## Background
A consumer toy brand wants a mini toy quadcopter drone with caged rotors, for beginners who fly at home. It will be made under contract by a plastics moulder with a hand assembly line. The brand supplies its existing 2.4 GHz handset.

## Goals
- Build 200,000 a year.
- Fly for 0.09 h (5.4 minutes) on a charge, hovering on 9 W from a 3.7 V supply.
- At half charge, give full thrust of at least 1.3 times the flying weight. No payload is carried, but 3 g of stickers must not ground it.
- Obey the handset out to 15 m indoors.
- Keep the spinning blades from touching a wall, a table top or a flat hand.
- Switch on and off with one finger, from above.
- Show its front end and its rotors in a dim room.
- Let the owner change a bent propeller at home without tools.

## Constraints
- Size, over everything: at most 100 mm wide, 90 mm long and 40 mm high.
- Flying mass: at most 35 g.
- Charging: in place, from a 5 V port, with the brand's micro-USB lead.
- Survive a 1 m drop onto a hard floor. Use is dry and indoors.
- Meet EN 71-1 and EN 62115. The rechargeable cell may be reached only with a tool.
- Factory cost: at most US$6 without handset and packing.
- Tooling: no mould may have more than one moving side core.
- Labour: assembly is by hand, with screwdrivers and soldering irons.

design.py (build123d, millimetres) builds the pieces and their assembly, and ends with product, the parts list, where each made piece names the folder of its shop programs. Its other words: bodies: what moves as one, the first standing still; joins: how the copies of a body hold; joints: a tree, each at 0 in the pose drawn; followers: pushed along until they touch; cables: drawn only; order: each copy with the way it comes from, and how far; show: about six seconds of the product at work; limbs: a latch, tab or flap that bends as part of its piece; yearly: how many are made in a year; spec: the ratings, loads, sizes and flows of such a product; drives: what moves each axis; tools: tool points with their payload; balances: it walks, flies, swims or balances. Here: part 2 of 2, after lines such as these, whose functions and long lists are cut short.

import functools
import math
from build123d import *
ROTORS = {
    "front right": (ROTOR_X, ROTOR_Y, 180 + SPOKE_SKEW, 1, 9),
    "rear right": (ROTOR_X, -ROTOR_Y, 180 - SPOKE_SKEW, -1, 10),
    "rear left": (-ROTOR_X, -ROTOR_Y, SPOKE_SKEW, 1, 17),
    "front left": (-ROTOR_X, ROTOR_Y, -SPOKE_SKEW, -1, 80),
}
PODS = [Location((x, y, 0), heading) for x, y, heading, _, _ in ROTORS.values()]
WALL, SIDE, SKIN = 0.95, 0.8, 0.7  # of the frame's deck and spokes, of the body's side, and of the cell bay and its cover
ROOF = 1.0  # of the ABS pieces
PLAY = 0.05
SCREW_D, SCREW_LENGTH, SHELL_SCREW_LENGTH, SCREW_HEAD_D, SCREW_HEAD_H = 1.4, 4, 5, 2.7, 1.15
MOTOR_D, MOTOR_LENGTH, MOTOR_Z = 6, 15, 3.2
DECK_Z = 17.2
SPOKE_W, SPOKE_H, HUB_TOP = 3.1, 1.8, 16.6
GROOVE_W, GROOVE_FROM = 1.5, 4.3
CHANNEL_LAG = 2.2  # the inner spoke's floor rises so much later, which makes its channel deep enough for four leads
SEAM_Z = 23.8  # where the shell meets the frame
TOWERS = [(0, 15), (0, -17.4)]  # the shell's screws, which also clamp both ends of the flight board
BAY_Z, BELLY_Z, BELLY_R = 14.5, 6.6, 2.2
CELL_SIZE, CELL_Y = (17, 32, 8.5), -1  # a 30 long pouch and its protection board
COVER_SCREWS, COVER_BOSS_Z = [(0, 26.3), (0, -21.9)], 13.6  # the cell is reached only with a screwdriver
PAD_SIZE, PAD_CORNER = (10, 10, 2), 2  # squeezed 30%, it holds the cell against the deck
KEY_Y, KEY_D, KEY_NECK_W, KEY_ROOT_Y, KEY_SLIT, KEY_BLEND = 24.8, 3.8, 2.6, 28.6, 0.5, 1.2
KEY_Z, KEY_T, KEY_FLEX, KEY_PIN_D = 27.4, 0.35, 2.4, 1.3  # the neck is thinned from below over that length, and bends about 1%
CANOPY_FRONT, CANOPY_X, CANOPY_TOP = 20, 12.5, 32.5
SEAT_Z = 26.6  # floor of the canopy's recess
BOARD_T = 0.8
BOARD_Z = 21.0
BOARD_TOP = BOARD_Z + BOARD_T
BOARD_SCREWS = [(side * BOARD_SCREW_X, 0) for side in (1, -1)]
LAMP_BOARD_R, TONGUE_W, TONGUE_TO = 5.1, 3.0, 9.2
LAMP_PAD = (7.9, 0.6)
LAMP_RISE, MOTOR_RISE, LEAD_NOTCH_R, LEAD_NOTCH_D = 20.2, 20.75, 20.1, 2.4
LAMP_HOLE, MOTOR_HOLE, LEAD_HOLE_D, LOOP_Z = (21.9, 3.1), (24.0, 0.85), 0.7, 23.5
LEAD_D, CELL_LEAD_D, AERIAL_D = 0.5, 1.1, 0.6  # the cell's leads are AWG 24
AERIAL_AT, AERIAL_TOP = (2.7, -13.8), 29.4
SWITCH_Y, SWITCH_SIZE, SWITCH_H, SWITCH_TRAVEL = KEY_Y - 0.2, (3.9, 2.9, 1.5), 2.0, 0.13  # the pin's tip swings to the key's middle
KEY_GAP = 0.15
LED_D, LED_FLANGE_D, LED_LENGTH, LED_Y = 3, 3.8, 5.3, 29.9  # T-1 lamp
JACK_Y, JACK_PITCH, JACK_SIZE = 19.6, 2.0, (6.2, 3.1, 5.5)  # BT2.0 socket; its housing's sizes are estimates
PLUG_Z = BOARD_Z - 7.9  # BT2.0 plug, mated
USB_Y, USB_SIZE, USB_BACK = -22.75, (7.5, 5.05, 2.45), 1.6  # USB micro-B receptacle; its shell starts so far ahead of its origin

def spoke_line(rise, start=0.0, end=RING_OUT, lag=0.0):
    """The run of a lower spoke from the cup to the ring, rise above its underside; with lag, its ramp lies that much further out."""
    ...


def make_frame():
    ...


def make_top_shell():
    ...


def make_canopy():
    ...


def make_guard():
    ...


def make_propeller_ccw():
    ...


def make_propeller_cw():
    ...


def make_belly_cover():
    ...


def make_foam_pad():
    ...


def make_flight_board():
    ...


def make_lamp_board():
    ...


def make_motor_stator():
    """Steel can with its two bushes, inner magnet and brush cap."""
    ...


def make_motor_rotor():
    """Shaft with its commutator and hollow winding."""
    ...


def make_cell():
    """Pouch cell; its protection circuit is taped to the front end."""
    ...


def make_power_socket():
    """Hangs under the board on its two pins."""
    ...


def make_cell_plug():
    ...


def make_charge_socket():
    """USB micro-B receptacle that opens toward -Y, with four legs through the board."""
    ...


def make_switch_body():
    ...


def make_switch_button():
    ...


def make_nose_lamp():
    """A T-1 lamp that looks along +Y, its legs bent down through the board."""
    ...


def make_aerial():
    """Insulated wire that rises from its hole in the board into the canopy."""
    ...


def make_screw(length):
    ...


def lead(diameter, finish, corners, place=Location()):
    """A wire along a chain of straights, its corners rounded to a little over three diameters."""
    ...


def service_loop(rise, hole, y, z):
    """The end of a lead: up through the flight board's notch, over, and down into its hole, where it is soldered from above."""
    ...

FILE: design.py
def motor_lead(pod, side, finish):
    """From the brush cap out through the foot, up beside the cup and along the channel's floor to the flight board."""
    y, up_x = side * 0.3, GROOVE_FROM + 0.4
    (ramp_from, low), (ramp_to, high) = spoke_line(WALL + LEAD_D / 2 + PLAY, lag=CHANNEL_LAG)[1:3]
    return lead(LEAD_D, finish, [(0.8, y, MOTOR_Z), (0.8, y, 1.3), (up_x, y, 1.3), (up_x, y, low), (ramp_from, y, low), (ramp_to, y, high),
                                 *service_loop(MOTOR_RISE, MOTOR_HOLE, y, high)], pod)


def lamp_lead(pod, side, finish):
    """From the lamp board's tongue down into the channel, on top of the motor's leads and under the nubs."""
    y, pad_z = side * 0.3, HUB_TOP + BOARD_T + LEAD_D / 2
    (ramp_from, low), (ramp_to, high) = spoke_line(WALL + 1.5 * LEAD_D + 2 * PLAY, lag=CHANNEL_LAG)[1:3]
    return lead(LEAD_D, finish, [(LAMP_PAD[0], side * LAMP_PAD[1], pad_z), (TONGUE_TO + LEAD_D, y, pad_z), (ramp_from, y, low), (ramp_to, y, high),
                                 *service_loop(LAMP_RISE, LAMP_HOLE, y, high)], pod)


def cell_lead(side, finish):
    """A loop in the nose leaves slack to lift the cell out before its plug is pulled, when it is worn."""
    x, low, high, turn_y = side * JACK_PITCH / 2, BELLY_Z + SKIN + 0.7, DECK_Z - 0.65, 26.6
    return lead(CELL_LEAD_D, finish, [(side * 6, CELL_Y + CELL_SIZE[1] / 2, high), (side * 4.4, turn_y, high), (side * 4.4, turn_y, low), (x, JACK_Y, low), (x, JACK_Y, PLUG_Z)])


LEAD_COLOURS = {-1: ("red plastic", "blue plastic"), 1: ("white plastic", "black plastic")}
CLOCKWISE = [name for name, rotor in ROTORS.items() if rotor[3] < 0]
ANTICLOCKWISE = [name for name, rotor in ROTORS.items() if rotor[3] > 0]


def at_rotor(name, z=0.0, turn=0.0):
    return Location((*ROTORS[name][:2], z), turn)


if __name__ == "__main__":
    stator, rotor, screw, long_screw = make_motor_stator(), make_motor_rotor(), make_screw(SCREW_LENGTH), make_screw(SHELL_SCREW_LENGTH)
    assembly = Compound(children=[
        Location() * make_frame(),  # Frame-1
        Location() * make_top_shell(),  # Top shell-1
        Location() * make_canopy(),  # Canopy-1
        Location() * make_belly_cover(),  # Belly cover-1
        *[pod * make_guard() for pod in PODS],  # Guard
        *[at_rotor(name, turn=ROTORS[name][4]) * make_propeller_cw() for name in CLOCKWISE],  # Propeller CW
        *[at_rotor(name, turn=ROTORS[name][4]) * make_propeller_ccw() for name in ANTICLOCKWISE],  # Propeller CCW
        *[at_rotor(name, MOTOR_Z) * stator for name in CLOCKWISE],  # Motor CW stator
        *[at_rotor(name, MOTOR_Z) * rotor for name in CLOCKWISE],  # Motor CW rotor
        *[at_rotor(name, MOTOR_Z) * stator for name in ANTICLOCKWISE],  # Motor CCW stator
        *[at_rotor(name, MOTOR_Z) * rotor for name in ANTICLOCKWISE],  # Motor CCW rotor
        *[pod * Pos(0, 0, HUB_TOP) * make_lamp_board() for pod in PODS],  # Lamp board
        Location((0, 0, BOARD_Z)) * make_flight_board(),  # Flight board-1
        Location((0, SWITCH_Y, BOARD_TOP)) * make_switch_body(),  # Power switch-1
        Location((0, SWITCH_Y, BOARD_TOP)) * make_switch_button(),  # Switch button-1
        Location((0, LED_Y, SEAM_Z)) * make_nose_lamp(),  # Nose lamp-1
        Location((*AERIAL_AT, BOARD_Z)) * make_aerial(),  # Aerial-1
        Location((0, USB_Y, BOARD_TOP)) * make_charge_socket(),  # Charge socket-1
        Location((0, JACK_Y, BOARD_Z)) * make_power_socket(),  # Power socket-1
        Location((0, JACK_Y, PLUG_Z)) * make_cell_plug(),  # Cell plug-1
        Location((0, CELL_Y, DECK_Z)) * make_cell(),  # Cell-1
        Location((0, CELL_Y, DECK_Z - CELL_SIZE[2] - PAD_SIZE[2])) * make_foam_pad(),  # Foam pad-1
        *[Location((x, y, BOARD_TOP)) * screw for x, y in BOARD_SCREWS],  # Board screw
        *[Location((x, y, BOARD_Z - WALL), (180, 0, 0)) * long_screw for x, y in TOWERS],  # Shell screw
        *[Location((x, y, COVER_BOSS_Z - SKIN), (180, 0, 0)) * screw for x, y in COVER_SCREWS],  # Cover screw
        Location((0, 0, SEAT_Z - ROOF), (180, 0, 0)) * screw,  # Canopy screw-1
    ])

# Each rotor's hand and the number of its motor and propeller among those of that hand
DRIVES = {name: (hand, names.index(name) + 1) for hand, names in (("CW", CLOCKWISE), ("CCW", ANTICLOCKWISE)) for name in names}
STATOR, ROTOR, PROPELLER = ({name: f"{kind.format(hand)}-{n}" for name, (hand, n) in DRIVES.items()} for kind in ("Motor {} stator", "Motor {} rotor", "Propeller {}"))
GUARDS, LAMP_BOARDS = ([f"{kind}-{n}" for n in (1, 2, 3, 4)] for kind in ("Guard", "Lamp board"))
MOTOR = "coreless DC motor 0615, 3.7 V 3.2 W, 57000 rpm unloaded, {}"
SWITCH = "tact switch 3.9 x 2.9 x 2, 12 V 50 mA, 1.6 N"
SCREW = f"TAPPING {SCREW_D}x{SCREW_LENGTH}"
KEY_HINGE_Y = KEY_ROOT_Y - KEY_SLIT
KEY_ANGLE = round(math.degrees((KEY_GAP + SWITCH_TRAVEL) / (KEY_HINGE_Y - SWITCH_Y)), 1)
ABOVE, BELOW = [0, 0, 1], [0, 0, -1]


def spin(degrees, **other):
    return {f"rotor {name}": ROTORS[name][3] * other.get(name.replace(" ", "_"), degrees) for name in ROTORS}


product = {
    "name": "Y3 mini drone",
    "yearly": 200000,
    "pieces": {
        "Frame": {"folder": "frame", "material": "PP", "finish": "white plastic"},
        "Top shell": {"folder": "top_shell", "material": "ABS", "finish": "white plastic"},
        "Canopy": {"folder": "canopy", "material": "ABS", "finish": "#1f62d0 plastic"},
        "Belly cover": {"folder": "belly_cover", "material": "PP", "finish": "white plastic"},
        "Guard": {"folder": "guard", "material": "PP", "finish": "#aed2f7 plastic"},
        "Propeller CW": {"folder": "propeller_cw", "material": "PA6", "finish": "white plastic"},
        "Propeller CCW": {"folder": "propeller_ccw", "material": "PA6", "finish": "white plastic"},
        "Flight board": {"folder": "flight_board", "material": "FR4", "finish": "green"},
        "Lamp board": {"folder": "lamp_board", "material": "FR4", "finish": "green"},
        "Foam pad": {"folder": "foam_pad", "material": "foam", "finish": "black foam"},
        **{f"Motor {hand} stator": {"bought": MOTOR.format(hand), "finish": "nickel", "material": "steel", "grams": 1.65} for hand in ("CW", "CCW")},
        **{f"Motor {hand} rotor": {"bought": MOTOR.format(hand), "finish": "copper", "material": "steel", "grams": 0.35} for hand in ("CW", "CCW")},
        "Power switch": {"bought": SWITCH, "finish": "stainless steel", "material": "PA6", "grams": 0.04},
        "Switch button": {"bought": SWITCH, "finish": "black plastic", "material": "PA6", "grams": 0.01},
        "Nose lamp": {"bought": "LED lamp T-1 3 mm, white, 3 V 20 mA, legs bent 90 degrees", "finish": "clear", "material": "epoxy", "grams": 0.1},
        "Aerial": {"bought": "aerial wire, tinned copper, insulated, 0.6 x 31", "finish": "grey plastic", "material": "copper", "grams": 0.03},
        "Charge socket": {"bought": "USB micro-B receptacle 10118194, 5 V 1.8 A", "finish": "nickel", "material": "stainless steel", "grams": 0.2},
        "Power socket": {"bought": "BT2.0 socket, keyed, 2 pins, 9 A, 15 A for bursts", "finish": "white plastic", "material": "PA6", "grams": 0.2},
        "Cell plug": {"bought": "BT2.0 plug, keyed, 2 pins, 9 A, 15 A for bursts", "finish": "white plastic", "material": "PA6", "grams": 0.2},
        "Cell": {"bought": "LiPo cell 851730, 3.7 V 290 mAh 25C, 32 long with its protection circuit, AWG 24 leads", "finish": "aluminium", "material": "aluminium", "grams": 7.6},
        "Board screw": {"bought": SCREW},
        "Shell screw": {"bought": f"TAPPING {SCREW_D}x{SHELL_SCREW_LENGTH}"},
        "Cover screw": {"bought": SCREW},
        "Canopy screw": {"bought": SCREW},
    },
    "bodies": {"airframe": ["Frame-1"], **{f"rotor {name}": [ROTOR[name], PROPELLER[name]] for name in ROTORS}, "button": ["Switch button-1"]},
    "joins": [
        *[[STATOR[name], "Frame-1", "press"] for name in ROTORS],
        *[[ROTOR[name], PROPELLER[name], "press"] for name in ROTORS],
        *[[board, STATOR[name], "glue"] for board, name in zip(LAMP_BOARDS, ROTORS)],  # a peelable bead of silicone
        *[[guard, "Frame-1", "snap"] for guard in GUARDS],
        *[[part, "Flight board-1", "solder"] for part in ("Power switch-1", "Nose lamp-1", "Aerial-1", "Charge socket-1", "Power socket-1")],
        ["Cell plug-1", "Power socket-1", "press"],  # its sprung contacts grip the pins, and it pulls off by hand
        ["Foam pad-1", "Cell-1", "glue"],  # self-adhesive
    ],
    "joints": [
        *[{"name": f"rotor {name}", "type": "hinge", "on": "airframe", "moves": f"rotor {name}", "at": [*ROTORS[name][:2], MOTOR_Z + MOTOR_LENGTH], "axis": ABOVE} for name in ROTORS],
        {"name": "switch", "type": "slide", "on": "airframe", "moves": "button", "at": [0, SWITCH_Y, BOARD_TOP + SWITCH_H], "axis": BELOW, "range": [0, SWITCH_TRAVEL]},
    ],
    "limbs": [{"name": "power key", "of": "Top shell-1", "box": [[-KEY_D / 2 - PLAY, KEY_Y - KEY_D / 2 - PLAY, SEAM_Z - 1], [KEY_D / 2 + PLAY, KEY_HINGE_Y, CANOPY_TOP]],
               "at": [0, KEY_HINGE_Y, KEY_Z], "axis": [1, 0, 0], "range": [0, KEY_ANGLE]}],
    "followers": [{"joint": "switch", "between": ["Switch button-1", "power key"], "toward": -1}],
    # A rotor hovers at 32700 rpm, 0.38 mN m and 0.68 A; at 3.7 V it reaches 41000 rpm, 0.6 mN m and 1.05 A, and lifts 12.8 g in its cage.
    # Its winding has 1.02 ohm: from rest or blocked it takes 3 A from the cell, and gives 1.8 mN m.
    "drives": [{"joint": f"rotor {name}", "by": [STATOR[name], ROTOR[name]], "rated": 0.0003, "peak": 0.0018, "speed": 41000 * 6} for name in ROTORS],
    # It has no carrier: 3 g is the lift that it can spare
    "tools": [{"on": "Belly cover-1", "at": [0, 0, BELLY_Z], "payload_kg": 0.003}],
    "balances": True,
    # Rails. VBAT: the protected cell, 3.7 V, 7.2 A steady, by AWG 24 leads and the 9 A plug and socket J1; 2.84 A in hover, 3.7 A at full thrust
    #   (4.2 A on a charged cell), 11 A for the moment when all four rotors are blocked.
    #   Each motor, 1 A at full thrust and 3.5 A at most: its own 5.7 A MOSFET Q1 to Q4 with a diode, by two soldered leads along its spoke to M1 to M4.
    #   The shunts R14 and R15 show the controller a blocked rotor, and it stops all four within 0.1 s.
    #   Lamp boards, 17 mA each: MOSFET Q5, by two leads along the same spoke to J2 to J5. Nose lamp: Q5 too, on the board.
    # VBUS: 5 V at the USB socket J6 in the tail; the charger U6 gives the cell 200 mA up to 4.2 V, with the cover shut.
    # +3V0: regulator U5 from VBAT, 30 mA, for the controller U1, inertial sensor U2, radio U3 with the aerial wire, and barometer U4.
    # The power key wakes and stops the controller, which holds all gates low when it sleeps. There are no brakes or encoders.
    "cables": [
        *[motor_lead(pod, side, colour) for pod, (_, _, _, hand, _) in zip(PODS, ROTORS.values()) for side, colour in zip((-hand, hand), LEAD_COLOURS[hand])],
        *[lamp_lead(pod, side, colour) for pod in PODS for side, colour in ((1, "#b0204a plastic"), (-1, "#16287a plastic"))],
        cell_lead(1, "red plastic"),
        cell_lead(-1, "black plastic"),
    ],
    "order": [
        {"put": ["Frame-1"]},
        *[{"put": [STATOR[name], ROTOR[name]], "from": ABOVE, "travel": 25} for name in ROTORS],
        {"put": LAMP_BOARDS, "from": ABOVE, "travel": 12},
        {"group": "flight board", "steps": [
            {"put": ["Flight board-1"]},
            {"put": ["Power switch-1", "Switch button-1"], "from": ABOVE, "travel": 8},
            {"put": ["Nose lamp-1", "Aerial-1", "Charge socket-1"], "from": ABOVE, "travel": 8},
            {"put": ["Power socket-1"], "from": BELOW, "travel": 8},
        ]},
        {"put": ["@flight board"], "from": ABOVE, "travel": 15},
        {"put": ["Board screw-1", "Board screw-2"], "from": ABOVE, "travel": 10},
        {"group": "top", "steps": [
            {"put": ["Top shell-1"]},
            {"put": ["Canopy-1"], "from": ABOVE, "travel": 8},
            {"put": ["Canopy screw-1"], "from": BELOW, "travel": 10},
        ]},
        {"put": ["@top"], "from": ABOVE, "travel": 15},
        {"put": ["Shell screw-1", "Shell screw-2"], "from": BELOW, "travel": 28},
        {"put": list(PROPELLER.values()), "from": ABOVE, "travel": 14},
        {"put": GUARDS, "from": ABOVE, "travel": 18},
        {"put": ["Cell-1", "Cell plug-1"], "from": BELOW, "travel": 22},
        {"put": ["Foam pad-1"], "from": BELOW, "travel": 12},
        {"put": ["Belly cover-1"], "from": BELOW, "travel": 22},
        {"put": ["Cover screw-1", "Cover screw-2"], "from": BELOW, "travel": 20},
    ],
    "show": [
        {"move": {"power key": KEY_ANGLE}, "seconds": 0.4},
        {"move": {"power key": 0}, "light": True, "seconds": 0.4},
        {"move": spin(720), "seconds": 1.2},
        {"move": spin(2520), "seconds": 1.5, "steady": True},
        {"move": spin(3600, rear_right=4320, rear_left=4320), "seconds": 1.3, "steady": True},
        {"move": spin(5400, front_left=4680, rear_left=6120), "seconds": 1.3, "steady": True},
    ],
    "spec": {"size": [90, 80, 32], "grams": 28, "volts": 3.7, "watts": 9, "run_hours": 0.09},
}
